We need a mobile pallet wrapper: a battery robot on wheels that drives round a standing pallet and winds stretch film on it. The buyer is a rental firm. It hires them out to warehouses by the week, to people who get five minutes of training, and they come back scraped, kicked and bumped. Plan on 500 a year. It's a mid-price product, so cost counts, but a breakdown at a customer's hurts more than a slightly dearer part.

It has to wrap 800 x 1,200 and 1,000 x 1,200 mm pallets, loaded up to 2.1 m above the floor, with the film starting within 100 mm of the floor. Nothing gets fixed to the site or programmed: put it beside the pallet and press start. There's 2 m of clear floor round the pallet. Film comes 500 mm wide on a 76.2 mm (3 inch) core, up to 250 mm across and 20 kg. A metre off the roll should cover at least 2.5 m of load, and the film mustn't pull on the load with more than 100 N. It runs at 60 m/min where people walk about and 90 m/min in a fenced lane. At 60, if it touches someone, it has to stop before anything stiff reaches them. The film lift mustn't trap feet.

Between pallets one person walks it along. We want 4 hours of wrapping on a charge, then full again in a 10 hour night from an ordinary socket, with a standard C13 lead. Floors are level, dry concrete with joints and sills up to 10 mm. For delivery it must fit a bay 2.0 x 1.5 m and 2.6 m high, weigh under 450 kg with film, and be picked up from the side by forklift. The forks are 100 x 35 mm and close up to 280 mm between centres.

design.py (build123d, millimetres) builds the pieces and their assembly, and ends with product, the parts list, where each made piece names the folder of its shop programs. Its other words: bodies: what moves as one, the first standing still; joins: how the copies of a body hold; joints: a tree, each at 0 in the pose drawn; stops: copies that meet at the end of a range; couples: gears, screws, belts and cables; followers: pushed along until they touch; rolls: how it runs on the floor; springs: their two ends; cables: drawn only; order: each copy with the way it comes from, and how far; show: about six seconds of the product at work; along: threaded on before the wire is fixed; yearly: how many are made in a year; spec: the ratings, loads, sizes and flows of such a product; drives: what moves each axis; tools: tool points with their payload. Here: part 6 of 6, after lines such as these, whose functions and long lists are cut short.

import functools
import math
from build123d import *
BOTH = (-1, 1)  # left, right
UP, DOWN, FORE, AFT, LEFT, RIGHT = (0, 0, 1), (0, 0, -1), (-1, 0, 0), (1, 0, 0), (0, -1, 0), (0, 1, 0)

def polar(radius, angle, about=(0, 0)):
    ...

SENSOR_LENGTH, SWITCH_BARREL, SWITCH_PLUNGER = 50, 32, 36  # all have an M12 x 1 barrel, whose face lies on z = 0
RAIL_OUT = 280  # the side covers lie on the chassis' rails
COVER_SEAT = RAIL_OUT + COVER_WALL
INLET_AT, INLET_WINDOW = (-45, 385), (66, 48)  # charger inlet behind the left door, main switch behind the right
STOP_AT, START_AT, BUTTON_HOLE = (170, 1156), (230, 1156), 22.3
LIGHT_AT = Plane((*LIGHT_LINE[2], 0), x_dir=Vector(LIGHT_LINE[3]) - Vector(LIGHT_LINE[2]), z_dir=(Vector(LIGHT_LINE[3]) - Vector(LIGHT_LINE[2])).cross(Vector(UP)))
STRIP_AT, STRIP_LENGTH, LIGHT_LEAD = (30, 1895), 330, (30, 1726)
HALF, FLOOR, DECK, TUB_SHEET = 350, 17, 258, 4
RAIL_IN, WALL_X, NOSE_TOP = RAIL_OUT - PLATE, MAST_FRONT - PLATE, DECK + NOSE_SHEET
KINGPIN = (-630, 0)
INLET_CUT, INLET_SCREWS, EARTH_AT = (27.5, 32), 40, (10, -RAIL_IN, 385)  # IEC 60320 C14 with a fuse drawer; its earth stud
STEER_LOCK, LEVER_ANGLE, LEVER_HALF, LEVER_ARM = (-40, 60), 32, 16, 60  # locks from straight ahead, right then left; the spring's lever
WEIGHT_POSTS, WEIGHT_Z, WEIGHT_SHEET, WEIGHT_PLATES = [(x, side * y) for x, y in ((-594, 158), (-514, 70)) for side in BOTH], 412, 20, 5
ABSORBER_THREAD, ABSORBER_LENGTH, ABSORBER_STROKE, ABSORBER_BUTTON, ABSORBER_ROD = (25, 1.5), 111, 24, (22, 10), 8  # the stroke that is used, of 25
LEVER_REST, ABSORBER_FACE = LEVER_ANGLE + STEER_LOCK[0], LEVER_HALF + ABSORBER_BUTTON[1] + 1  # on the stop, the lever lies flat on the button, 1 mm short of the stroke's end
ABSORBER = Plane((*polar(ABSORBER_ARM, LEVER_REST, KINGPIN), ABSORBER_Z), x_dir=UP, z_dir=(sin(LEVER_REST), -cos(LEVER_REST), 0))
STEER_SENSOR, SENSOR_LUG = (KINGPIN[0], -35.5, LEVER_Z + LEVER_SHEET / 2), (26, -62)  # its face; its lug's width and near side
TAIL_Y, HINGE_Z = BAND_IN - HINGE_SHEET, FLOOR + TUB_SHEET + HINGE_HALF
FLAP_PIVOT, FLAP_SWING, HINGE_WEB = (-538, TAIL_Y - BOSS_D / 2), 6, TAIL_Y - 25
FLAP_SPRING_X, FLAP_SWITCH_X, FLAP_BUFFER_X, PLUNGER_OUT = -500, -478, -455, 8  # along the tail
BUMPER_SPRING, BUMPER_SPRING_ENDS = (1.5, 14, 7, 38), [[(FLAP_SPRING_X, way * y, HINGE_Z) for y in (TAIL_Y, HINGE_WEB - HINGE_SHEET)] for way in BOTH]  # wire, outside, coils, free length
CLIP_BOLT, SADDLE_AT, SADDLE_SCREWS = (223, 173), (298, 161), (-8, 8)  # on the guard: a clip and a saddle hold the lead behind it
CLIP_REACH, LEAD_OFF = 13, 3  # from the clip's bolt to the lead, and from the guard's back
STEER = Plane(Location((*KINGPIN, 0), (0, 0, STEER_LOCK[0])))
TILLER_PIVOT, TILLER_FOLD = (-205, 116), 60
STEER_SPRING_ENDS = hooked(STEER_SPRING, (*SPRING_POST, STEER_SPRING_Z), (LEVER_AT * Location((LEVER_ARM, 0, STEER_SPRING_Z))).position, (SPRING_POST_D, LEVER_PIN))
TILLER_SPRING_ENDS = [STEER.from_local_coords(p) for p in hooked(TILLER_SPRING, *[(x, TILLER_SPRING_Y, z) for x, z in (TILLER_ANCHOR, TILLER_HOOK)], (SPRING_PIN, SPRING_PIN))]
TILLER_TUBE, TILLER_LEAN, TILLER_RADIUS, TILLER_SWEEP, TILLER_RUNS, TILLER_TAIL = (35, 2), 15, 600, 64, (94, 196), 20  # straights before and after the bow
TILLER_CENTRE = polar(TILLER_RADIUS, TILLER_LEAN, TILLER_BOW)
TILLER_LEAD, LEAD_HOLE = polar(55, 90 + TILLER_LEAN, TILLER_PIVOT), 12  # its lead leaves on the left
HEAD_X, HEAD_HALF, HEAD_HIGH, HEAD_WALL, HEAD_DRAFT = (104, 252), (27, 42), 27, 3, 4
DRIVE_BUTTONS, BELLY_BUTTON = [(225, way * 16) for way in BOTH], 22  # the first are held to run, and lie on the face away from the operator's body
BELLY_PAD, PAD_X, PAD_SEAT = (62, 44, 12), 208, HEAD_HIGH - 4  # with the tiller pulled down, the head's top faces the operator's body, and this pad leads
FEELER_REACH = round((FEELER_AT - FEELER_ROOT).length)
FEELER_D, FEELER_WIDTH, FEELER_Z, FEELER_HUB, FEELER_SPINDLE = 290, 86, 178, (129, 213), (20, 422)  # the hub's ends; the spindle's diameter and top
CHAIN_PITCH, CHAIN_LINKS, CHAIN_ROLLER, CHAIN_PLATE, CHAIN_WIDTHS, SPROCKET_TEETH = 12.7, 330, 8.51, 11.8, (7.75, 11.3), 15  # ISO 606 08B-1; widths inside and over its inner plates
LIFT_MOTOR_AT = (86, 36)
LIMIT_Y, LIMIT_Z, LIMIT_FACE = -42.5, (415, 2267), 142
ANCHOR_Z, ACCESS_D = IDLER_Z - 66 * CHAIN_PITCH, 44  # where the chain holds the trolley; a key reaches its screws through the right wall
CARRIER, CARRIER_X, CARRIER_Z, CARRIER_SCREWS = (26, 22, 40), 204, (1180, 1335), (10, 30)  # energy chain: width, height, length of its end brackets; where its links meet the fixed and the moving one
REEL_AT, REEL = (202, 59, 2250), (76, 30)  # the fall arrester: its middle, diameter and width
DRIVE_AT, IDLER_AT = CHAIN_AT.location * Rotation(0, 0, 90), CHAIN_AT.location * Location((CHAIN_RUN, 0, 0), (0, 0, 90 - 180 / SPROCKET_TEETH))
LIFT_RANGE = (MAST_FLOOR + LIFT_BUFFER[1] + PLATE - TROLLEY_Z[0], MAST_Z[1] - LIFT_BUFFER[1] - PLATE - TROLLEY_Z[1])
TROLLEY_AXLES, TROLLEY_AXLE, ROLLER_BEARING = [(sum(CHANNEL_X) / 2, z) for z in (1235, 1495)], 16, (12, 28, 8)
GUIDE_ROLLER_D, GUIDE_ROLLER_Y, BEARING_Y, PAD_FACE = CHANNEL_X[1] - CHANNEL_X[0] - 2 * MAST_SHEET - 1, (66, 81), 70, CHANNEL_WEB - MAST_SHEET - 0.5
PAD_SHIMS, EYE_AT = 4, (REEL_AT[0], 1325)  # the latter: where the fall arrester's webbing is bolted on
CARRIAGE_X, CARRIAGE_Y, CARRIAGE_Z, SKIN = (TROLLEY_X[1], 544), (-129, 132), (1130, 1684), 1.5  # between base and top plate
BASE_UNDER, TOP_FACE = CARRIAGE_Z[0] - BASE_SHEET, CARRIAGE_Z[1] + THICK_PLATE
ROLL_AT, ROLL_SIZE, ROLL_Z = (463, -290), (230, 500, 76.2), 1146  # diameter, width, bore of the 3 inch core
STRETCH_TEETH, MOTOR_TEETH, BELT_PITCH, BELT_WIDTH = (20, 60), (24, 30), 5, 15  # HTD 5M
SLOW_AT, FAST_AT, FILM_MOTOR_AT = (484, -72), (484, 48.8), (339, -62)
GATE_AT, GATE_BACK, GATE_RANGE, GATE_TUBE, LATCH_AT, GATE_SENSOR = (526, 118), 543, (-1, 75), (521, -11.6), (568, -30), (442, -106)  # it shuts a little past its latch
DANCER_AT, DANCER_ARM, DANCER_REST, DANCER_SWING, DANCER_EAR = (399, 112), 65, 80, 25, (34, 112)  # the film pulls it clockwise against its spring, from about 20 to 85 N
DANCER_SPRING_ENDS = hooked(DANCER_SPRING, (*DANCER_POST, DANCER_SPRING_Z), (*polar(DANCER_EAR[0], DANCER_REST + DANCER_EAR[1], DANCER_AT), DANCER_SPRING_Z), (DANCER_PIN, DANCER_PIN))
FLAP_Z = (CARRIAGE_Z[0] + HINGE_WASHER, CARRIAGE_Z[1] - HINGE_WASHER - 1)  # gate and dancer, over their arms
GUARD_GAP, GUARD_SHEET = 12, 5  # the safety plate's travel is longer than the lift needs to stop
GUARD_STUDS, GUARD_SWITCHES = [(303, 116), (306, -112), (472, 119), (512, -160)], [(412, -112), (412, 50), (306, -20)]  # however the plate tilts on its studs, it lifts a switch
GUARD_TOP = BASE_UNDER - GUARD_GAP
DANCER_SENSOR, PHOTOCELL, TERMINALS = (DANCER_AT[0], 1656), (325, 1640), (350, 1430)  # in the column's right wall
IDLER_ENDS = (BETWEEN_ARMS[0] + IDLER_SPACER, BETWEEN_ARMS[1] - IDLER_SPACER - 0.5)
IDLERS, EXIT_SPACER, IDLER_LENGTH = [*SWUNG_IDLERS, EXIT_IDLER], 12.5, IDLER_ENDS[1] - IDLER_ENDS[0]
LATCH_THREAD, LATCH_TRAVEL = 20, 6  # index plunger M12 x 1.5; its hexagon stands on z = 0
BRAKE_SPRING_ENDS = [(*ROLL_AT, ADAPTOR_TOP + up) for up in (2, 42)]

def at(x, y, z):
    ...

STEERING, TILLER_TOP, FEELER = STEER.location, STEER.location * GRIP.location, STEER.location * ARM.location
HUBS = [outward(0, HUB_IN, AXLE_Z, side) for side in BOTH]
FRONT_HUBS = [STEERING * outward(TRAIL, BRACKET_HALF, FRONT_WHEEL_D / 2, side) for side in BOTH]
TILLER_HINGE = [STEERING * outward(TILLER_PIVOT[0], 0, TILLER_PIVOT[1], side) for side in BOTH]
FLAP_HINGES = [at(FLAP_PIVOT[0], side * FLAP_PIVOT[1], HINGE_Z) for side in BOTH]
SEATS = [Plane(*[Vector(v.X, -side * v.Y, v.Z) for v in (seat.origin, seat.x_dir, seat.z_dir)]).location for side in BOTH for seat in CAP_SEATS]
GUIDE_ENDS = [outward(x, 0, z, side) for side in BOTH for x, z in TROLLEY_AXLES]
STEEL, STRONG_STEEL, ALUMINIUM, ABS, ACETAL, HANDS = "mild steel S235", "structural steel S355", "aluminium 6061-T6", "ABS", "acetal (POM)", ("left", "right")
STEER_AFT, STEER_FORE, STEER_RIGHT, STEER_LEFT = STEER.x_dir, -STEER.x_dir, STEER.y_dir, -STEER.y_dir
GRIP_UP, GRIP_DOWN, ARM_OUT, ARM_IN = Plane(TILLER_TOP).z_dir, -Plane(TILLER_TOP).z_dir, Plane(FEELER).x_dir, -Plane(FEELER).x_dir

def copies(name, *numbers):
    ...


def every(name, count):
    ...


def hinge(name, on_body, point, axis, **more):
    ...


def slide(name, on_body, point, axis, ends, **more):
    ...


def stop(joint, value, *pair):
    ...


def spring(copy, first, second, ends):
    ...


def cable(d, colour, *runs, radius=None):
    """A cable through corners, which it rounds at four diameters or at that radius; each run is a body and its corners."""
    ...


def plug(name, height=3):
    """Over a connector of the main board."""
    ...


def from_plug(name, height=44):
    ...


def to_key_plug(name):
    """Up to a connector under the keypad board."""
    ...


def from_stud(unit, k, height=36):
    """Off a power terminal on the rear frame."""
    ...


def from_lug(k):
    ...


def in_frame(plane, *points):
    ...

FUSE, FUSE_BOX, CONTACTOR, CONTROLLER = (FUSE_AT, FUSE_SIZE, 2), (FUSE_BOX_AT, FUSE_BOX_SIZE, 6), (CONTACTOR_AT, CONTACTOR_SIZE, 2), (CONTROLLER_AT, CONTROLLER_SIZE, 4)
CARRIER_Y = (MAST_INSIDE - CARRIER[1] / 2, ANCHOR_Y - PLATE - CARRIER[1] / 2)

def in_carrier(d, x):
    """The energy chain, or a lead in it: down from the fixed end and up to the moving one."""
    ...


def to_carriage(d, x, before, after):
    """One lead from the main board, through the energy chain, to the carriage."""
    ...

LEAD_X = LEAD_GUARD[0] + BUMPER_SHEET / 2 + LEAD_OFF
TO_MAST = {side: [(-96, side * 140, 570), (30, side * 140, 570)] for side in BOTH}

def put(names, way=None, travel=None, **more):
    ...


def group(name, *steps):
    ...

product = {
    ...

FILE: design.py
 "joints": [
  *[hinge(f"{hand} wheel", "chassis", hub.position, RIGHT) for hand, hub in zip(HANDS, HUBS)],
  hinge("steering", "chassis", (*KINGPIN, DECK), UP, range=[0, STEER_LOCK[1] - STEER_LOCK[0]]),
  slide("absorber", "chassis", ABSORBER.from_local_coords((0, 0, ABSORBER_FACE)), -ABSORBER.z_dir, (0, ABSORBER_STROKE)),
  *[hinge(f"{hand} front wheel", "steering", hub.position, STEER_RIGHT) for hand, hub in zip(HANDS, FRONT_HUBS)],
  hinge("tiller", "steering", TILLER_HINGE[1].position, STEER_LEFT, range=[0, TILLER_FOLD]),
  hinge("feeler wheel", "steering", (FEELER * at(FEELER_REACH, 0, FEELER_Z)).position, UP),
  *[hinge(f"{hand} flap", "chassis", place.position, (0, 0, -side), range=[0, FLAP_SWING], flexes="Bumper band-1") for hand, side, place in zip(HANDS, BOTH, FLAP_HINGES)],
  slide("carriage", "chassis", (TROLLEY_AXLES[0][0], 0, ANCHOR_Z), UP, LIFT_RANGE),
  hinge("drive sprocket", "chassis", DRIVE_AT.position, AFT),
  hinge("idler sprocket", "chassis", IDLER_AT.position, AFT),
  *[hinge(f"guide roller {k}", "carriage", (end * at(0, 0, BEARING_Y)).position, RIGHT) for k, end in enumerate(GUIDE_ENDS, 1)],
  *[hinge(name, "carriage", (*p, TOP_FACE), UP) for name, p in (("motor pulley", FILM_MOTOR_AT), ("fast roller", FAST_AT), ("slow roller", SLOW_AT))],
  hinge("gate", "carriage", (*GATE_AT, FLAP_Z[0]), UP, range=list(GATE_RANGE), after={"latch": LATCH_TRAVEL}, holds_by=["Latch pin-1", "Carriage base-1"]),
  slide("latch", "gate", (*LATCH_AT, FLAP_Z[0]), UP, (0, LATCH_TRAVEL), holds_by=["Latch pin-1", "Latch body-1"]),
  hinge("dancer", "carriage", (*DANCER_AT, FLAP_Z[0]), DOWN, range=[0, DANCER_SWING]),
  *[hinge(name, on_body, (*p, IDLER_ENDS[0]), UP) for name, on_body, p in zip(("gate idler", "entry idler", "dancer idler", "exit idler"), ("gate", "gate", "dancer", "carriage"), IDLERS)],
  hinge("film roll", "carriage", (*ROLL_AT, ROLL_Z), UP, holds_by=["Lower adaptor-1", "Brake lining-1"]),
  slide("safety plate", "carriage", (*GUARD_SWITCHES[0], GUARD_TOP), UP, (0, GUARD_GAP), holds_by="load"),  # it hangs by its weight until what lies under the carriage lifts or tilts it
  *[slide(f"{hand} plunger", "chassis", (FLAP_SWITCH_X, side * HINGE_WEB, HINGE_Z), (0, -side, 0), (0, PLUNGER_OUT)) for hand, side in zip(HANDS, BOTH)],
  *[slide(f"{hand} door", "chassis", (INLET_AT[0], side * COVER_SEAT, INLET_AT[1]), (0, side, 0), (0, 80), loose=True, holds_by=[f"Door magnet-{side + 2}", f"Side cover bolt-{bolt}"]) for hand, side, bolt in zip(HANDS, BOTH, (1, 4))],
  *[slide(f"plate plunger {k}", "carriage", (*p, BASE_UNDER), UP, (0, GUARD_GAP + 1)) for k, p in enumerate(GUARD_SWITCHES, 1)]],
 "followers": [{"joint": "absorber", "between": ["Absorber rod-1", "Steering lever-1"], "toward": 1},
  *[{"joint": f"{hand} plunger", "between": [f"Bumper plunger-{k}", f"Bumper flap-{k}"], "toward": -1} for k, hand in enumerate(HANDS, 1)],
  *[{"joint": f"plate plunger {k}", "between": [f"Plate plunger-{k}", "Safety plate-1"], "toward": -1} for k in (1, 2, 3)]],
 "stops": [stop("steering", 0, "Steering lever-1", "Stop sleeve-1"), stop("steering", STEER_LOCK[1] - STEER_LOCK[0], "Steering lever-1", "Stop sleeve-2"),
  stop("tiller", 0, "Tiller lug-1", "Tiller buffer-1"), stop("tiller", TILLER_FOLD, "Tiller lug-1", "Stop tab-1"),
  *[stop(f"{hand} flap", 0, f"Flap bumper-{k}", "Tub-1") for k, hand in enumerate(HANDS, 1)], *[stop(f"{hand} flap", FLAP_SWING, f"Bumper flap-{k}", f"Flap buffer-{k}") for k, hand in enumerate(HANDS, 1)],
  stop("carriage", LIFT_RANGE[0], "Trolley cap-1", "Lift buffer-1"), stop("carriage", LIFT_RANGE[1], "Trolley cap-2", "Lift buffer-2"),
  *[stop("gate", end, "Gate stop screw, thread lock-1", "Carriage base-1") for end in GATE_RANGE],
  *[stop("dancer", end, "Dancer anchor, thread lock-1", "Carriage top-1") for end in (0, DANCER_SWING)],
  stop("safety plate", 0, "Plate washer-1", "Carriage base-1"), stop("safety plate", GUARD_GAP, "Safety plate-1", "Carriage base-1")],
 "couples": [{"follows": "drive sprocket", "drive": "carriage", "between": ["Drive sprocket-1", "Attachment link-1"], "belt": "Chain-1", "ratio": -360 / (SPROCKET_TEETH * CHAIN_PITCH)},
  {"follows": "idler sprocket", "drive": "drive sprocket", "between": ["Idler sprocket-1", "Drive sprocket-1"], "belt": "Chain-1", "ratio": 1},
  {"follows": "motor pulley", "drive": "fast roller", "between": ["Motor pulley-1", "Driven pulley-1"], "belt": "Motor belt-1", "ratio": MOTOR_TEETH[1] / MOTOR_TEETH[0]},
  {"follows": "slow roller", "drive": "fast roller", "between": ["Large stretch pulley-1", "Small stretch pulley-1"], "belt": "Stretch belt-1", "ratio": STRETCH_TEETH[0] / STRETCH_TEETH[1]}],
 "springs": [spring("Steering spring-1", "chassis", "steering", STEER_SPRING_ENDS), spring("Tiller spring-1", "steering", "tiller", TILLER_SPRING_ENDS), spring("Dancer spring-1", "carriage", "dancer", DANCER_SPRING_ENDS),
  *[spring(f"Bumper spring-{k}", f"{hand} flap", "chassis", ends) for k, hand, ends in zip((1, 2), HANDS, BUMPER_SPRING_ENDS)], spring("Brake spring-1", "film roll", "carriage", BRAKE_SPRING_ENDS)],
 # One motor and one brake serve both wheels through the differential: 400 W less an eighth lost in the gears give 29 N m at 115 rpm (84 at peak), and each is listed with half
 "drives": [*[{"joint": f"{hand} wheel", "by": ["Transaxle-1", f"Half shaft-{k}"], "rated": 14.5, "peak": 42, "speed": 690, "brake": True} for k, hand in enumerate(HANDS, 1)],
  {"joint": "carriage", "by": ["Lift motor-1", "Lift shaft-1"], "rated": 850, "peak": 1700, "speed": 119, "brake": True},  # it has no brake of its own: its worm locks itself
  {"joint": "fast roller", "by": ["Film motor-1", "Film shaft-1"], "rated": 5.4, "peak": 12, "speed": 2880}],
 "tools": [{"on": "Lower adaptor-1", "at": [*ROLL_AT, ROLL_Z], "payload_kg": 20}],
 "rolls": {"along": list(FORE), "wheels": [["left wheel", "Rear wheel-1"], ["right wheel", "Rear wheel-2"]]},
 "show": [{"light": True, "seconds": 0.4}, {"move": {"steering": -STEER_LOCK[0], "carriage": LIFT_RANGE[0] + 30}, "seconds": 1.6},
  {"move": {"roll": 700, "left front wheel": -400, "right front wheel": -400, "carriage": LIFT_RANGE[1] - 30, "fast roller": 2160, "film roll": 220, "feeler wheel": 290, "dancer": 15, "gate idler": -2500, "entry idler": -1580, "dancer idler": -5000, "exit idler": 5000}, "seconds": 3, "steady": True},
  {"move": {"roll": 900, "left front wheel": -515, "right front wheel": -515, "steering": 10, "carriage": 0, "fast roller": 2880, "film roll": 290, "feeler wheel": 370, "dancer": 0}, "seconds": 1.2}, {"move": {"steering": 70, "tiller": 40}, "seconds": 1}],
 "spec": {"grams": 340000, "volts": 24, "watts": 550, "run_hours": 4,
  "loads": [{"on": "Lower adaptor-1", "newtons": 200, "way": list(DOWN), "at": [*ROLL_AT, ROLL_Z]}]},  # a full roll
 # Supply rails:
 #   Mains: only from the fused inlet to the charger. The earth goes with it to the charger's case, and by a wire of its own to a stud on the left rail.
 #   24 V battery rail: two 12 V 110 Ah batteries, 80 A fuse, isolator; the charger (15 A) feeds it through 20 A, between fuse and isolator.
 #   24 V drive rail, 70 A: from the contactor. It feeds the traction controller (motor 22 A, 60 A peak, and its encoder; ramps set to 0.5 m/s2) and, through 40 A,
 #     the main board's full bridge for the lift (13 A, limited to 26) and half bridge for the film (15 A, limited to 33), each with a 20 A fuse and a shunt of its own, and through 2 A and a relay the traction brake (1 A).
 #   24 V control rail, 2 A: from the isolator through 5 A, and fused again on the main board. It feeds the sensors, the light, the buzzer, the stop circuit and the guards.
 #   5 V, 1 A: from the main board's converter, for its processor, the motors' encoders and the keypad board.
 # Stop circuit: the mushroom's first contact, the charger's inhibit contact, the belly pad and button and both bumper switches lie in series with the contactor's coil and
 #   that of the brake's relay; open, they cut all drives, and the spring brake closes with no ramp. It slows the robot by 2.6 m/s2: from 60 m/min it stands in 0.27 m with the
 #   brake's delay, inside the bumper's 0.29 m. The board divides the speed command down to that; only its link for a fenced area gives the axle's 90 m/min.
 #   The reverse button bridges belly and bumper, so that the robot can back off. The mushroom's second contact shuts off the gate drivers and both of the traction controller's direction inputs.
 # Guards, each through a logic gate that the processor can't overrule: the second contacts of belly pad, belly button and bumper switches stop forward travel, the three plate switches the way down
 #   (the bridge shorts the motor), the gate sensor the film motor. Reverse and the way up stay alive. Their feed is pulsed off before each start, so a short is found.
 # Steering sensor: by it the processor counts corners and laps and slows for a corner. A cycle starts only with the feeler on the load and the wheels within 10 degrees of straight,
 #   and it stops if the steering stays beyond 25 degrees right for longer than a corner takes, or reaches its stop: the feeler has then lost the load, or gone over centre.
 # Inputs: limit sensors and lift encoder by the mast plug; film encoder, dancer, gate; drive buttons by the tiller lead; the steering sensor by its own.
 "cables": [
  cable(8, "black", ("chassis", *from_lug(1), *from_lug(2)[::-1])),  # battery link, 16 mm2 like the next seven
  cable(8, "red", ("chassis", *from_lug(3), (-240, 250, 300), (-170, 154, 400), from_stud(FUSE, 0)[0])),
  cable(8, "red", ("chassis", *from_stud(FUSE, 1), (-110, 150, 340), (-75, 200, 345), (-55, 205, 380), (-49, 228, 382))),
  cable(8, "red", ("chassis", (-45, 228, 390), (-55, 200, 400), (-90, 170, 470), (-135, 62, 470), *from_stud(CONTACTOR, 0, 41)[::-1])),
  cable(8, "red", ("chassis", *from_stud(CONTACTOR, 1), *from_stud(CONTROLLER, 0, 38)[::-1])),
  cable(8, "black", ("chassis", *from_lug(0), (-240, -250, 300), (-170, -82, 400), from_stud(CONTROLLER, 1)[0])),
  *[cable(8, colour, ("chassis", *from_stud(CONTROLLER, k), (-128, y - 200, 320), (-72, y, 320), (-72, y, 187))) for colour, k, y in (("blue", 2, 84), ("yellow", 3, 96))],
  cable(6, "grey", ("chassis", (-62, -60, 355), (-62, -60, 300), (-60, 90, 300), (-60, 90, 187))),  # brake and encoder
  cable(5, "red", ("chassis", *from_stud(CONTACTOR, 1, 46), *from_stud(FUSE_BOX, 2, 66)[::-1])),  # to the main board through 40 A, 6 mm2
  cable(5, "red", ("chassis", *from_stud(FUSE_BOX, 3), *from_plug("supply", 56)[::-1])),
  cable(5, "black", ("chassis", from_stud(CONTROLLER, 1)[0], (-120, -82, 440), (-110, -28, 490), (-96, -28, 520), (-55, -28, 520))),
  cable(3, "red", ("chassis", *from_stud(CONTACTOR, 0, 22), *from_stud(FUSE_BOX, 4, 42)[::-1])),  # control rail, through 5 A
  cable(3, "red", ("chassis", *from_stud(FUSE_BOX, 5, 46), (-120, 80, 618), plug("logic"))),
  cable(4, "grey", ("chassis", (-62, 60, 435), (-62, 60, 470), (-112, 68, 500), (-112, 68, 618), plug("logic"))),  # the contactor's coil
  cable(4, "grey", ("chassis", (-62, -60, 445), (-62, -60, 470), (-112, -22, 500), (-112, -22, 618), plug("traction"))),
  cable(3, "green", ("chassis", (INLET_AT[0], 32 - RAIL_OUT, INLET_AT[1] + 7), (INLET_AT[0], -232, INLET_AT[1] + 7), (-26, -232, 412), (-26, 3.2 - RAIL_IN, 412), (-26, 3.2 - RAIL_IN, EARTH_AT[2]), (EARTH_AT[0] - 21, 3.2 - RAIL_IN, EARTH_AT[2]))),  # earth
  cable(7, "black", ("chassis", (INLET_AT[0], 32 - RAIL_OUT, INLET_AT[1] + 3), (INLET_AT[0], -218, INLET_AT[1] + 3), (-200, -225, 470), (-456, -170, 510), (-456, -100, 510))),  # mains, three cores
  cable(4, "red", ("chassis", (-456, 100, 510), (-456, 150, 510), *from_stud(FUSE_BOX, 0, 90)[::-1])),  # charger, through 20 A
  cable(4, "red", ("chassis", *from_stud(FUSE_BOX, 1, 24), *from_stud(FUSE, 1, 24)[::-1])),
  cable(4, "black", ("chassis", (-456, 100, 495), (-456, 140, 495), (-380, 140, 470), (-160, -82, 430), from_stud(CONTROLLER, 1)[0])),
  cable(4, "grey", ("chassis", (-456, 100, 525), (-456, 150, 525), (-200, 120, 560), *from_plug("charger", 70)[::-1])),  # the charger's inhibit contact
  cable(8, "black", ("chassis", *from_plug("lift"), *[(x, y, z - 8) for x, y, z in TO_MAST[-1]], (*LIFT_MOTOR_AT, 540), (*LIFT_MOTOR_AT, 480))),  # lift motor, 2 x 2.5 mm2, and its encoder
  cable(4, "black", ("chassis", *from_plug("mast"), *[(x, y + 9, z) for x, y, z in TO_MAST[-1]], (60, LIMIT_Y, LIMIT_Z[0]), (LIMIT_FACE - SENSOR_LENGTH, LIMIT_Y, LIMIT_Z[0]))),
  cable(4, "black", ("chassis", *from_plug("mast", 54), *[(x, y - 9, z) for x, y, z in TO_MAST[-1]], (100, -87, 560), (152, -87, 560), (152, -80, 2200), (112, -80, 2200), (100, -20, 2230), (78, -20, 2267), (78, LIMIT_Y, 2267), (LIMIT_FACE - SENSOR_LENGTH, LIMIT_Y, LIMIT_Z[1]))),
  cable(7, "grey", ("chassis", *from_plug("keypad", 64), *[(x, y, z + 8) for x, y, z in TO_MAST[-1]], (90, -79, 560), (164, -79, 560), (164, -79, 1040), (190, -79, 1112), (190, -122, 1112), (214, -120, 1124), (202, -118, 1165), *to_key_plug("lead"))),
  *[cable(2, colour, ("chassis", *[Vector(p) + Vector(1.25 * way, 0, 0) for p in ((x, -110 - deep, z), (x, -115, z + 4), (x - 12, -117, z + rise), *to_key_plug(name))]))
    for name, (x, z), deep, rise, ways in (("stop", STOP_AT, 12, 24, (-3, -1, 1, 3)), ("start", START_AT, 14, 60, BOTH)) for colour, way in zip(("red", "black", "blue", "white"), ways)],  # mushroom and start button
  cable(4, "black", ("chassis", *from_plug("light", 30), (-82, -140, 584), (30, -140, 584), (84, -90, 600), (84, 70, 600), (96, 92, 555), (146, 92, 555), (146, 92, 1640), (156, 92, 1690), (156, 126, 1690), (110, 122, 1690), (84, 96, 1700), *in_frame(LIGHT_AT, (STRIP_AT[0], LIGHT_LEAD[1] - 6, -28), (STRIP_AT[0], LIGHT_LEAD[1] + 2, 3)))),
  in_carrier(CARRIER[1], CARRIER_X),
  to_carriage(10, CARRIER_X + 5, [*from_plug("carriage", 48), *TO_MAST[1], (80, 84, 556), (176, 84, 556), (146, 100, 700), (146, 100, CARRIER_Z[0] + 100)],
   [(CARRIER_X + 5, CARRIER_Y[1], 1445), (CARRIER_X + 5, 0, 1445), (335, 0, 1445), (350, 52, 1445)]),  # 12 x 0.5 mm2, for energy chains
  to_carriage(8, CARRIER_X - 5, [*from_plug("film"), (-96, 140, 558), (30, 140, 558), (80, 84, 566), (164, 84, 566), (136, 100, 700), (136, 100, CARRIER_Z[0] + 100)],
   [(CARRIER_X - 5, CARRIER_Y[1], 1455), (CARRIER_X - 5, 0, 1455), (335, 0, 1455), (350, 52, 1455)]),  # 2 x 2.5 mm2
  cable(2, "black", ("chassis", (*REEL_AT[:2], REEL_AT[2] - REEL[0] / 2 - 6)), ("carriage", (*REEL_AT[:2], EYE_AT[1] + 36))),  # the fall arrester's webbing, 20 wide, which its reel pays out
  *[cable(4, "black", ("carriage", (350, 52, 1386 + 12 * k), (350, 10, 1386 + 12 * k), (*p, 1300), (*p, BASE_UNDER + SWITCH_BARREL + 22))) for k, p in enumerate(GUARD_SWITCHES)],
  *[cable(d, "black", ("carriage", (350, 52, z), (350, 10, z), *way)) for d, z, way in (
   (8, 1402, [(339, -62, 1402), (*FILM_MOTOR_AT, CARRIAGE_Z[1] - 250)]),
   (4, 1466, [(DANCER_SENSOR[0], 4, 1490), (DANCER_SENSOR[0], 4, DANCER_SENSOR[1]), (DANCER_SENSOR[0], 27, DANCER_SENSOR[1])]), (4, 1474, [(PHOTOCELL[0], 4, 1505), (PHOTOCELL[0], 4, PHOTOCELL[1]), (PHOTOCELL[0], 28, PHOTOCELL[1])]),
   (4, 1482, [(345, 40, 1600), (340, 40, 1660), (340, 40, 1750), (400, GATE_SENSOR[1], 1750), (*GATE_SENSOR, 1750), (*GATE_SENSOR, FLAP_Z[1] + 2 + SENSOR_LENGTH)]))],
  *[cable(4, "black", ("chassis", *from_plug("bumper", 60 + 6 * side), (-160, side * 120, 420), (-400, side * 269, 280), (-585, side * 269, 280), (-585, side * 300, 280), (-585, side * 300, 236), (-585, side * 196, 236),
   *[(x, side * y, CLIP_BOLT[1] + CLIP_REACH) for x, y in ((-585, 196), (LEAD_X, 196), (LEAD_X, SADDLE_AT[0]))], (LEAD_X, side * SADDLE_AT[0], 125), (FLAP_SWITCH_X, side * 245, 125), (FLAP_SWITCH_X, side * 245, HINGE_Z), (FLAP_SWITCH_X, side * (TAIL_Y - PLUNGER_OUT - SWITCH_BARREL - 22), HINGE_Z))) for side in BOTH],
  cable(4, "black", ("chassis", *from_plug("steering", 68), (-180, -40, 340), (-470, -128, 322), (-590, -136, 318), (STEER_SENSOR[0], -130, STEER_SENSOR[2]), (STEER_SENSOR[0], STEER_SENSOR[1] - SENSOR_LENGTH, STEER_SENSOR[2]))),
  cable(6, "black", ("chassis", *from_plug("tiller", 76), (-180, 0, 330), (-470, -120, 314), (-580, -130, 310), (-660, -120, 300), (-690, -50, 290), (-690, -50, 232)), ("steering", *in_frame(STEER, (-70, 20, 230), (-140, 20, 230), (-196, -36, 228))),  # its bow pays out as the tiller folds
   ("tiller", *in_frame(STEER, (TILLER_LEAD[0], -46, TILLER_LEAD[1]), (TILLER_LEAD[0], 0, TILLER_LEAD[1]), *[(x, 0, z) for x, z in (polar(TILLER_RADIUS, 180 + TILLER_LEAN - turn, TILLER_CENTRE) for turn in range(4, TILLER_SWEEP + 1, 10))]),
    *in_frame(Plane(TILLER_TOP), (205, 0, 0), (HEAD_X[1] - 24, 0, 0)))),
  *[cable(1.5, colour, ("tiller", *in_frame(Plane(TILLER_TOP), (TILLER_RUNS[1], y / 4 + way, -12), (TILLER_RUNS[1] + 14, y / 2 + way, -8), (x - 14, y + 2 * way, -6), (x - 5, y + 2 * way, 15 - HEAD_HIGH))))
    for x, y in DRIVE_BUTTONS for colour, way in zip(("red", "black"), BOTH)],  # the tiller lead's cores to the drive buttons
  *[cable(1.5, colour, ("tiller", *in_frame(Plane(TILLER_TOP), (HEAD_X[1] - 24, 6 * way, 0), (PAD_X + 2, 6 * way, 0), (PAD_X, 6 * way, PAD_SEAT - 15)))) for colour, way in zip(("red", "black"), BOTH)],  # from the belly button on to the pad, in series
 ],
 "order": [
  put("Tub-1"), put(every("Bulkhead", 2), UP, 60), put("Well divider-1", UP, 160),
  put("Left rail-1", UP, 60), put("Right rail-1", UP, 60), put("Fork pocket-1", UP, 60), put("Fork pocket-2", LEFT, 720), put("Deck-1", UP, 60),
  put("Rear wall-1", AFT, 60), put(every("Gusset", 2), UP, 60), put("Nose plate-1", UP, 60), put(every("Cover lug", 2), UP, 60), put(every("Stop post", 2), UP, 60), put("Spring post-1", UP, 60),
  put("Absorber lug-1", UP, 60), put("Sensor lug-1", UP, 60),
  put(every("Weight post", 4), UP, 60), put(every("Bumper hinge", 2), FORE, 140), put(every("Lead guard", 2), FORE, 60),
  put(every("Strap stud", 4), UP, 60), put("Earth stud-1", RIGHT, 60), put("Deck grommet-1", UP, 60),
  put("Nose grommet-1", UP, 60),
  group("mast",
   put("Mast-1"), put(every("Pod stud", 4), RIGHT, 20), put(every("Foot strip", 2), DOWN, 480), put(every("Channel", 2), DOWN, 2300), put(every("Top lug", 2), UP, 60), put("Chain baffle-1", AFT, 60),
   put(copies("Mast rivet nut", 1, 3, 5, 7, 9), LEFT, 60), put(copies("Mast rivet nut", 2, 4, 6, 8), FORE, 60), put(copies("Mast rivet nut", 10, 11, 12, 13), RIGHT, 60),
   put(every("Mast grommet", 3), FORE, 60), put("Mast grommet-4", LEFT, 60), put("Light grommet-1", RIGHT, 60), put(["Lift motor-1", "Lift shaft-1"], FORE, 60),
   put(every("Lift motor screw, thread lock", 4), AFT, 60), put("Sprocket key-1", RIGHT, 60), put("Drive sprocket-1", AFT, 60), put("Sprocket screw, thread lock-1", DOWN, 60),
   group("tensioner",
    put("Tensioner-1"), put("Idler pin-1", AFT, 60)),
   put("@tensioner", AFT, 60), put(every("Tensioner washer", 2), FORE, 60), put(every("Tensioner bolt, thread lock", 2), FORE, 60),
   put(["Idler race-1", "Idler sprocket-1"], AFT, 60), put("Idler washer-1", AFT, 60), put("Idler bolt, thread lock-1", AFT, 60),
   group("limit sensor 1",
    put("Limit sensor-1"), put("Limit sensor nut-1", AFT, 60)),
   group("limit sensor 2",
    put("Limit sensor-2"), put("Limit sensor nut-2", AFT, 60)),
   put("@limit sensor 1", FORE, 60), put("@limit sensor 2", FORE, 60), put(copies("Limit sensor nut", 3, 4), AFT, 60), put("Carrier end-1", LEFT, 60),

   put(every("Mast carrier screw", 2), RIGHT, 60),
   group("trolley",
    put("Trolley-1"), put(every("Trolley axle", 2), RIGHT, 140), put("Trolley cap-1", DOWN, 60), put("Trolley cap-2", UP, 60), put("Chain anchor-1", FORE, 60),
    put("Arrester lug-1", RIGHT, 60), put("Carrier end-2", LEFT, 60), put(every("Trolley carrier screw", 2), RIGHT, 60), put("Webbing eye-1", RIGHT, 60), put("Eye bolt, thread lock-1", RIGHT, 60),
    group("guide roller 1",
     put("Guide roller-1"), put(["Guide bearing inner ring-1", "Guide bearing outer ring-1"], RIGHT, 60)),
    put("@guide roller 1", LEFT, 60),
    group("guide roller 2",
     put("Guide roller-2"), put(["Guide bearing inner ring-2", "Guide bearing outer ring-2"], RIGHT, 60)),
    put("@guide roller 2", LEFT, 60),
    group("guide roller 3",
     put("Guide roller-3"), put(["Guide bearing inner ring-3", "Guide bearing outer ring-3"], LEFT, 60)),
    put("@guide roller 3", RIGHT, 60),
    group("guide roller 4",
     put("Guide roller-4"), put(["Guide bearing inner ring-4", "Guide bearing outer ring-4"], LEFT, 60)),
    put("@guide roller 4", RIGHT, 60), put(every("Pad shim", 2), LEFT, 60), put(copies("Pad shim", 3, 4), RIGHT, 60), put(every("Guide pad", 2), LEFT, 60),
    put(copies("Guide pad", 3, 4), RIGHT, 60), put(every("Pad screw, thread lock", 2), LEFT, 60), put(copies("Pad screw, thread lock", 3, 4), RIGHT, 60)),
   put("@trolley", UP, 1120), put(["Chain-1", *every("Attachment link", 2)], in_place="threaded"), put(every("Link screw, thread lock", 4), RIGHT, 170), put("Access plug-1", RIGHT, 60),
   group("mast top",
    put("Mast top-1"), put("Lift buffer-2", DOWN, 60), put("Fall arrester-1", DOWN, 60), put("Mast top screw, thread lock-5", UP, 60)),
   put("@mast top", path=[[0, -15, 0], [0, 0, 110]]), put(every("Mast top screw, thread lock", 4), UP, 60), put("Tension screw, thread lock-1", UP, 60),
   group("floor",
    put("Mast floor-1"), put("Lift buffer-1", UP, 60)),
   put("@floor", DOWN, 60), put(every("Floor screw, thread lock", 2), LEFT, 60), put(copies("Floor screw, thread lock", 3, 4), RIGHT, 60), put("Chain guard-1", path=[[0, 0, 25], [150, 0, 0]]),
   put(every("Chain guard screw", 2), UP, 60)),
  put("@mast", AFT, 60), put(copies("Mast bolt, thread lock", 1, 4), path=[[-30, 0, 0], [0, 0, -120]]), put(copies("Mast bolt, thread lock", 2, 3, 5, 6), path=[[-30, 0, 0], [0, 0, 300]]),
  put(["Transaxle-1", *every("Half shaft", 2)], DOWN, 200), put(every("Axle shim", 4), DOWN, 90), put(every("Axle bolt, thread lock", 2), LEFT, 60), put(copies("Axle bolt, thread lock", 3, 4), RIGHT, 60),
  put(every("Wheel key", 2), UP, 60), put("Rear wheel-1", LEFT, 60), put("Rear wheel-2", RIGHT, 60), put("Wheel washer-1", LEFT, 60), put("Wheel washer-2", RIGHT, 60),
  put("Wheel bolt, thread lock-1", LEFT, 60), put("Wheel bolt, thread lock-2", RIGHT, 60),
  group("housing",
   put("Kingpin housing-1"), put(["Kingpin bearing inner ring-1", "Kingpin bearing outer ring-1"], DOWN, 60), put("Kingpin spacer-1", UP, 60),
   put(["Kingpin bearing inner ring-2", "Kingpin bearing outer ring-2"], UP, 60)),
  put("@housing", UP, 60), put(every("Housing screw, thread lock", 4), UP, 60), put(every("Stop sleeve", 2), UP, 60),
  group("steering sensor",
   put("Steering sensor-1"), put("Steering sensor nut-1", RIGHT, 60)),
  put("@steering sensor", LEFT, 40), put("Steering sensor nut-2", RIGHT, 60),
  group("steering",
   put("Steering bracket-1"), put("Steering cheek-1", STEER_RIGHT, 60), put("Steering plate-1", UP, 60), put("Stop tab-1", STEER_FORE, 60), put("Kingpin-1", UP, 60),
   put("Front axle-1", STEER_RIGHT, 200), put("Spring pin-1", STEER_RIGHT, 60), put("Tiller buffer-1", STEER_FORE, 60), put("Front wheel shim-1", STEER_LEFT, 60),
   put("Front wheel shim-2", STEER_RIGHT, 60), put("Front wheel-1", STEER_LEFT, 60), put("Front wheel-2", STEER_RIGHT, 60), put("Front wheel washer-1", STEER_LEFT, 60),
   put("Front wheel washer-2", STEER_RIGHT, 60), put("Front wheel screw, thread lock-1", STEER_LEFT, 60), put("Front wheel screw, thread lock-2", STEER_RIGHT, 60)),
  put("@steering", DOWN, 170), put("Kingpin shim-1", UP, 60),
  group("lever",
   put("Steering lever-1"), put("Lever pin-1", UP, 60)),
  put("@lever", UP, 60), put("Kingpin washer-1", UP, 60), put("Kingpin bolt, thread lock-1", UP, 60), put(["Shock absorber-1", "Absorber rod-1"], ABSORBER.z_dir, 90), put("Absorber nut-1", ABSORBER.z_dir, 60),
  put("Steering spring-1", UP, 60),
  *[put(plate, UP, 60) for plate in every("Counterweight", WEIGHT_PLATES)], put(every("Weight screw, thread lock", 4), UP, 130),
  *[step for k, out, inward in ((1, LEFT, RIGHT), (2, RIGHT, LEFT)) for step in (
   put(f"Flap buffer-{k}", FORE, 140), put(f"Flap buffer screw, thread lock-{k}", inward, 60),
   group(f"flap {k}",
    put(f"Bumper flap-{k}"), put(f"Flap boss-{k}", inward, 60), put(f"Flap bush-{2 * k - 1}", DOWN, 60), put(f"Flap bush-{2 * k}", UP, 60), put(f"Flap bumper-{k}", out, 60),
    put(f"Spring seat screw, thread lock-{k}", inward, 60)),
   put(f"@flap {k}", FORE, 140), put(f"Flap pin-{k}", DOWN, 140), put(f"Bumper spring-{k}", inward, 60), put(f"Spring keeper-{k}", inward, 60),
   put(copies("Keeper screw, thread lock", 2 * k - 1, 2 * k), inward, 60),
   group(f"bumper switch {k}",
    put([f"Bumper switch-{k}", f"Bumper plunger-{k}"]), put(f"Bumper switch nut-{k}", out, 60)),
   put(f"@bumper switch {k}", inward, 40))],
  put(copies("Flap pin washer", 1, 3), DOWN, 30), put(copies("Flap pin screw, thread lock", 1, 3), DOWN, 30),
  *[put(f"{piece}-{k}", path=[[0, 0, 14], [0, inward * 130, 0], [-50, 0, 0]]) for piece in ("Flap pin washer", "Flap pin screw, thread lock") for k, inward in ((2, 1), (4, -1))],
  *[put(f"Lead saddle-{k}", path=[[10, 0, 0], [0, inward * 110, 0], [-50, 0, 0]]) for k, inward in ((1, 1), (2, -1))], put(every("Saddle screw", 4), FORE, 14),
  put(every("Lead clip", 2), AFT, 30), put(every("Clip washer", 2), FORE, 20), put(every("Clip bolt", 2), FORE, 20), put(every("Clip nut", 2), AFT, 30),
  put("Bumper band-1", FORE, 60), put("Clamp strip-1", LEFT, 60), put("Clamp strip-2", RIGHT, 60), put(every("Band screw", 4), LEFT, 60), put(copies("Band screw", 5, 6, 7, 8), RIGHT, 60),
  put(every("Band nut", 4), path=[[0, 10, 0], [-60, 0, 0]]), put(copies("Band nut", 5, 6, 7, 8), path=[[0, -10, 0], [-60, 0, 0]]),
  group("carriage frame",
   put("Carriage base-1"), put("Column-1", UP, 60), put("Carriage top-1", UP, 60), put(every("Cover tab", 2), UP, 60), put(every("Vent rivet nut", 3), LEFT, 60)),
  put("@carriage frame", AFT, 60), put(every("Carriage bolt, thread lock", 4), AFT, 60), put("Carriage grommet-1", AFT, 60), put("Top grommet-1", UP, 60), put("Terminal strip-1", LEFT, 60),
  put(every("Terminal screw", 2), LEFT, 60),
  group("dancer sensor",
   put("Dancer sensor-1"), put("Column sensor nut-1", RIGHT, 60)),
  group("photocell",
   put("Photocell-1"), put("Column sensor nut-2", RIGHT, 60)),
  put("@dancer sensor", LEFT, 60), put("@photocell", LEFT, 60), put(copies("Column sensor nut", 3, 4), RIGHT, 60),
  *[step for k in (1, 2, 3) for step in (
   group(f"plate switch {k}",
    put([f"Plate switch-{k}", f"Plate plunger-{k}"]), put(f"Plate switch nut-{k}", DOWN, 60)),
   put(f"@plate switch {k}", UP, 60))],
  put("Safety plate-1", DOWN, 60), *[put(copies(piece, *studs), path=[[0, 0, 40], [0, side * 80, 0]]) for piece in ("Plate sleeve", "Plate washer", "Plate screw, thread lock") for studs, side in (((1, 3), 1), ((4,), -1))],
  *[put(f"{piece}-2", path=[[0, 0, 40], [40, 0, 0], [0, -80, 0]]) for piece in ("Plate sleeve", "Plate washer", "Plate screw, thread lock")],
  put(["Film motor-1", "Film shaft-1"], DOWN, 60), put(every("Film motor screw, thread lock", 4), UP, 60), put("Vent panel-1", LEFT, 260), put(every("Vent screw", 3), LEFT, 60),
  group("dancer",
   put("Dancer arm-1"), put("Flap tube-2", UP, 60), put("Dancer cam-1", UP, 60), put("Dancer arm-2", UP, 60), put("Dancer bush-1", DOWN, 60), put("Dancer bush-2", UP, 60),
   group("idler 3",
    put("Idler tube-3"), put("Idler cap-5", DOWN, 60), put("Idler cap-6", UP, 60), put(["Idler bearing inner ring-5", "Idler bearing outer ring-5"], DOWN, 60), put("Distance tube-3", UP, 540),
    put(["Idler bearing inner ring-6", "Idler bearing outer ring-6"], UP, 60), put("Idler rod-3", UP, 560), put("Idler spacer-5", DOWN, 60), put("Idler spacer-6", UP, 60)),
   put("@idler 3", RIGHT, 60), put("Idler rod screw, thread lock-3", DOWN, 60), put("Idler rod screw, thread lock-6", UP, 60), put("Hinge rod-2", UP, 570), put("Dancer washer-1", DOWN, 60),
   put("Dancer washer-2", UP, 60)),
  put("@dancer", RIGHT, 60), put("Hinge screw, thread lock-2", DOWN, 60), put("Hinge screw, thread lock-4", UP, 60), put("Dancer anchor, thread lock-1", UP, 60),
  group("idler 4",
   put("Idler tube-4"), put("Idler cap-7", DOWN, 60), put("Idler cap-8", UP, 60), put(["Idler bearing inner ring-7", "Idler bearing outer ring-7"], DOWN, 60), put("Distance tube-4", UP, 540),
   put(["Idler bearing inner ring-8", "Idler bearing outer ring-8"], UP, 60), put("Exit rod-1", UP, 570), put("Exit spacer-1", DOWN, 60), put("Exit spacer-2", UP, 60)),
  put("@idler 4", RIGHT, 60), put("Exit rod screw, thread lock-1", DOWN, 60), put("Exit rod screw, thread lock-2", UP, 60),
  group("roller 1",
   put("Roller tube-1"), put("Roller head-1", UP, 60), put("Roller foot-1", DOWN, 60), put("Roller sleeve-1", UP, 640),
   put(["Roller bearing inner ring-1", "Roller bearing outer ring-1"], DOWN, 60), put("Roller stub-1", DOWN, 60)),
  put("@roller 1", AFT, 60),
  group("roller 2",
   put("Roller tube-2"), put("Roller head-2", UP, 60), put("Roller foot-2", DOWN, 60), put("Roller sleeve-2", UP, 640),
   put(["Roller bearing inner ring-2", "Roller bearing outer ring-2"], DOWN, 60), put("Roller stub-2", DOWN, 60)),
  put("@roller 2", AFT, 60), put(every("Stub screw, thread lock", 2), DOWN, 60), put([*every("Unit housing", 2), *every("Unit ring", 2)], UP, 60), put(every("Unit washer", 4), UP, 60),
  put(every("Unit bolt, thread lock", 4), UP, 60), put(every("Unit set screw, thread lock", 2), FORE, 60), put(every("Slot cover", 2), UP, 60), put(every("Slot cover screw", 4), UP, 60),
  put("Fixed anchor, thread lock-1", UP, 60), put("Dancer spring-1", UP, 60),
  group("gate",
   put("Lower gate arm-1"), put("Flap tube-1", UP, 60), put("Gate shield-1", UP, 60), put("Upper gate arm-1", UP, 60),
   group("idler 1",
    put("Idler tube-1"), put("Idler cap-1", DOWN, 60), put("Idler cap-2", UP, 60), put(["Idler bearing inner ring-1", "Idler bearing outer ring-1"], DOWN, 60), put("Distance tube-1", UP, 540),
    put(["Idler bearing inner ring-2", "Idler bearing outer ring-2"], UP, 60), put("Idler rod-1", UP, 560), put("Idler spacer-1", DOWN, 60), put("Idler spacer-2", UP, 60)),
   put("@idler 1", FORE, 60), put("Idler rod screw, thread lock-1", DOWN, 60), put("Idler rod screw, thread lock-4", UP, 60),
   group("idler 2",
    put("Idler tube-2"), put("Idler sleeve-1", UP, 540), put("Idler cap-3", DOWN, 60), put("Idler cap-4", UP, 60), put(["Idler bearing inner ring-3", "Idler bearing outer ring-3"], DOWN, 60), put("Distance tube-2", UP, 540),
    put(["Idler bearing inner ring-4", "Idler bearing outer ring-4"], UP, 60), put("Idler rod-2", UP, 560), put("Idler spacer-3", DOWN, 60), put("Idler spacer-4", UP, 60)),
   put("@idler 2", FORE, 60), put("Idler rod screw, thread lock-2", DOWN, 60), put("Idler rod screw, thread lock-5", UP, 60),
   put("Hinge rod-1", UP, 570), put("Hinge washer-1", DOWN, 60), put("Hinge washer-2", UP, 60)),
  put("@gate", AFT, 120, turn={"at": [*GATE_AT, FLAP_Z[0]], "axis": list(UP), "angle": 40}), put("Hinge screw, thread lock-1", DOWN, 60), put("Hinge screw, thread lock-3", UP, 60), put("Gate stop screw, thread lock-1", UP, 60),
  group("latch",
   put(["Latch body-1", "Latch pin-1"]), put("Latch nut-1", DOWN, 60)),
  put("@latch", UP, 60), put("Gate sensor-1", UP, 60), put("Gate sensor nut-1", UP, 60), put("Small key-1", AFT, 60), put("Motor pulley-1", UP, 60), put("Large key-1", AFT, 60),
  put("Driven pulley-1", UP, 60), put("Motor belt-1", in_place="wound"), put(copies("Small key", 2, 3), AFT, 60), put("Small stretch pulley-1", UP, 60), put("Large stretch pulley-1", UP, 60),
  put("Stretch belt-1", in_place="wound"), put(every("Pulley screw, thread lock", 4), RIGHT, 60), put("Belt guard-1", UP, 100), put("Carriage cover-1", UP, 60),
  put("Carriage cover screw-1", LEFT, 60), put("Carriage cover screw-2", RIGHT, 60), put("Roll spindle-1", UP, 60), put("Spindle bolt, thread lock-1", DOWN, 60), put("Brake lining-1", UP, 500),
  put("Lower adaptor-1", UP, 500), put("Thrust washer-1", UP, 500), put("Brake spring-1", UP, 500), put("Brake collar-1", UP, 500), put("Brake collar screw, thread lock-1", AFT, 60),
  put("Upper adaptor-1", UP, 60), put("Spindle washer-1", UP, 60), put("Spindle screw, thread lock-1", UP, 60),
  put(every("Well pad", 2), AFT, 60), put(copies("Well pad", 3, 4), FORE, 60), put("Well pad-5", RIGHT, 60), put("Well pad-6", LEFT, 60), put("Battery-1", UP, 260),
  put("Battery-2", UP, 260),
  group("strap 1",
   put("Battery strap-1"), put("Strap pad-1", DOWN, 60)),
  group("strap 2",
   put("Battery strap-2"), put("Strap pad-2", DOWN, 60)),
  put("@strap 1", UP, 60), put("@strap 2", UP, 60), put(every("Strap washer", 4), UP, 60), put(every("Strap nut", 4), UP, 60), put(every("Cable lug", 4), UP, 60),
  put(every("Pole bolt", 4), UP, 60), put("Inlet-1", LEFT, 60), put(every("Inlet screw", 2), LEFT, 60), put("Earth washer-1", RIGHT, 60), put("Earth terminal-1", RIGHT, 60),
  put("Earth nut-1", RIGHT, 60), put("Isolator-1", RIGHT, 60), put("Isolator nut-1", LEFT, 60),
  group("front frame",
   put("Front frame-1"), put(every("Tray rivet nut", 2), UP, 60), put("Charger-1", AFT, 60), put(every("Switchgear screw", 2), AFT, 60), put(every("Switchgear nut", 2), FORE, 60),
   put("Front left bracket-1", FORE, 60), put("Front right bracket-1", FORE, 60), put(every("Bracket screw", 4), FORE, 60), put(every("Bracket nut", 4), AFT, 60),
   put(every("Panel rivet nut", 2), Plane(SEATS[0]).z_dir, 60), put(copies("Panel rivet nut", 5, 6), Plane(SEATS[2]).z_dir, 60), put("Cap grommet-1", Plane(SEATS[0]).z_dir, 60),
   put("Cap grommet-3", Plane(SEATS[2]).z_dir, 60)),
  put("@front frame", UP, 60),
  group("rear frame",
   put("Rear frame-1"), put(copies("Tray rivet nut", 3, 4), UP, 60), put(every("Frame grommet", 2), FORE, 60), put("Traction controller-1", FORE, 60), put("Contactor-1", FORE, 60),
   put("Main fuse-1", FORE, 60), put("Fuse box-1", FORE, 60), put(copies("Switchgear screw", 3, 4, 5, 6, 7, 8, 9, 10), FORE, 60), put(copies("Switchgear nut", 3, 4, 5, 6, 7, 8, 9, 10), AFT, 60),
   put(every("Board standoff", 6), FORE, 60), put("Main board-1", FORE, 60), put(every("Board screw", 6), FORE, 60), put("Rear left bracket-1", AFT, 60), put("Rear right bracket-1", AFT, 60),
   put(copies("Bracket screw", 5, 6, 7, 8), AFT, 60), put(copies("Bracket nut", 5, 6, 7, 8), FORE, 60), put(copies("Panel rivet nut", 3, 4), Plane(SEATS[1]).z_dir, 60),
   put(copies("Panel rivet nut", 7, 8), Plane(SEATS[3]).z_dir, 60), put("Cap grommet-2", Plane(SEATS[1]).z_dir, 60), put("Cap grommet-4", Plane(SEATS[3]).z_dir, 60)),
  put("@rear frame", UP, 60), put(every("Frame screw, thread lock", 8), UP, 520), put(every("Rim spacer", 4), UP, 60), put("Nose rim-1", FORE, 60), put(every("Rim washer", 4), UP, 60),
  put(every("Rim screw", 4), UP, 60), put(every("Back cover spacer", 4), AFT, 60), put(every("Back cover", 2), AFT, 60), put(every("Back cover washer", 4), AFT, 60),
  put(every("Back cover screw", 4), AFT, 60), put("Left side cover-1", LEFT, 60), put("Right side cover-1", RIGHT, 60), put(every("Side cover washer", 3), LEFT, 60),
  put(copies("Side cover washer", 4, 5, 6), RIGHT, 60), put(every("Side cover bolt", 3), LEFT, 60), put(copies("Side cover bolt", 4, 5, 6), RIGHT, 60), put("Left panel-1", LEFT, 60),
  put("Right panel-1", RIGHT, 60), put(every("Panel screw", 2), Plane(SEATS[0]).z_dir, 60), put(copies("Panel screw", 3, 4), Plane(SEATS[1]).z_dir, 60),
  put(copies("Panel screw", 5, 6), Plane(SEATS[2]).z_dir, 60), put(copies("Panel screw", 7, 8), Plane(SEATS[3]).z_dir, 60), put("Screw cap-1", Plane(SEATS[0]).z_dir, 60),
  put("Screw cap-2", Plane(SEATS[1]).z_dir, 60), put("Screw cap-3", Plane(SEATS[2]).z_dir, 60), put("Screw cap-4", Plane(SEATS[3]).z_dir, 60), put("Hood-1", UP, 600),
  put(every("Tray screw", 4), UP, 60),
  group("left door",
   put("Left door-1"), put(every("Door post", 2), RIGHT, 60), put(every("Door magnet", 2), RIGHT, 60)),
  put("@left door", LEFT, 60),
  group("right door",
   put("Right door-1"), put(copies("Door post", 3, 4), LEFT, 60), put(copies("Door magnet", 3, 4), LEFT, 60)),
  put("@right door", RIGHT, 60),
  group("tiller",
   put("Tiller-1"), put("Tiller boss-1", STEER_RIGHT, 90), put("Tiller lug-1", STEER_AFT, 60), put("Lug pin-1", STEER_RIGHT, 60), put("Handle-1", STEER_RIGHT, 60),
   put("Handle-2", STEER_LEFT, 60), put("Tiller bush-1", STEER_LEFT, 60), put("Tiller bush-2", STEER_RIGHT, 60), put("Tube plug-1", (0.1983, -0.1664, -0.9659), 60),
   put("Tiller grommet-1", STEER_LEFT, 60),
   group("upper head",
    put("Upper head-1"), put("Belly pad-1", GRIP_UP, 60), put("Belly pad nut-1", GRIP_DOWN, 60)),
   put("@upper head", GRIP_UP, 60),
   group("belly button",
    put("Belly button-1"), put("Belly button nut-1", (-0.5781, 0.4851, -0.6561), 60)),
   put("@belly button", GRIP_DOWN, 60),
   group("lower head",
    put("Lower head-1"), put(every("Drive button", 2), GRIP_DOWN, 60), put(every("Drive button nut", 2), GRIP_UP, 60)),
   put("@lower head", GRIP_DOWN, 60), put(every("Head screw", 4), GRIP_DOWN, 60)),
  put("@tiller", STEER_FORE, 60), put("Tiller pin-1", STEER_RIGHT, 140), put("Tiller pin washer-1", STEER_LEFT, 60), put("Tiller pin washer-2", STEER_RIGHT, 60),
  put("Tiller pin screw, thread lock-1", STEER_LEFT, 60), put("Tiller pin screw, thread lock-2", STEER_RIGHT, 60), put("Tiller spring-1", DOWN, 60),
  group("feeler",
   put("Arm root-1"), put("Arm crank-1", ARM_OUT, 60), put("Arm tip-1", ARM_OUT, 60), put("Arm end-1", ARM_OUT, 60), put(every("Arm sleeve", 3), UP, 60), put("Feeler spindle-1", UP, 180),
   group("spindle clamp",
    put("Spindle clamp screw-1"), put("Spindle clamp nut-1", ARM_IN, 60)),
   put("@spindle clamp", ARM_OUT, 60), put("Collar-1", DOWN, 110), put("Collar screw, thread lock-1", ARM_OUT, 60), put(["Feeler tyre-1", "Feeler rim-1"], DOWN, 100),
   put("Feeler washer-1", DOWN, 60), put("Feeler bolt, thread lock-1", DOWN, 60)),
  put("@feeler", ARM_OUT, 60), put(every("Arm bolt, thread lock", 3), DOWN, 60), put("Lower cladding-1", FORE, 60), put("Middle cladding-1", FORE, 60),
  put(copies("Cladding screw", 1, 3, 5, 7), LEFT, 60), put(copies("Cladding screw", 2, 4, 6, 8), FORE, 60), put("Mast cap-1", FORE, 60), put("Mast cap screw-1", LEFT, 60),
  put(copies("Mast cap screw", 2, 3), RIGHT, 60),
  group("light",
   put("Light carrier-1"), put("Light strip-1", LIGHT_AT.z_dir, 60), put("Light lens-1", LIGHT_AT.z_dir, 60)),
  put("@light", RIGHT, 60), put(every("Light screw", 2), RIGHT, 60),
  group("keypad",
   group("keypad board",
    put("Keypad board-1"), put(every("Display", 3), LEFT, 60), put(every("Square key", 4), LEFT, 60), put(every("Round key", 6), LEFT, 60)),
   put("Keypad pod-1"), put("@keypad board", RIGHT, 60), put(every("Keypad board screw", 6), RIGHT, 60), put("Stop ring-1", LEFT, 60), put("Stop button-1", LEFT, 60),
   put("Start button-1", LEFT, 60), put(every("Button nut", 2), RIGHT, 60)),
  put(every("Pod standoff", 4), LEFT, 60), put("@keypad", LEFT, 60), put(every("Pod screw", 4), LEFT, 60), put("Keypad overlay-1", LEFT, 60), put("Film roll-1", UP, 480),
 ]}
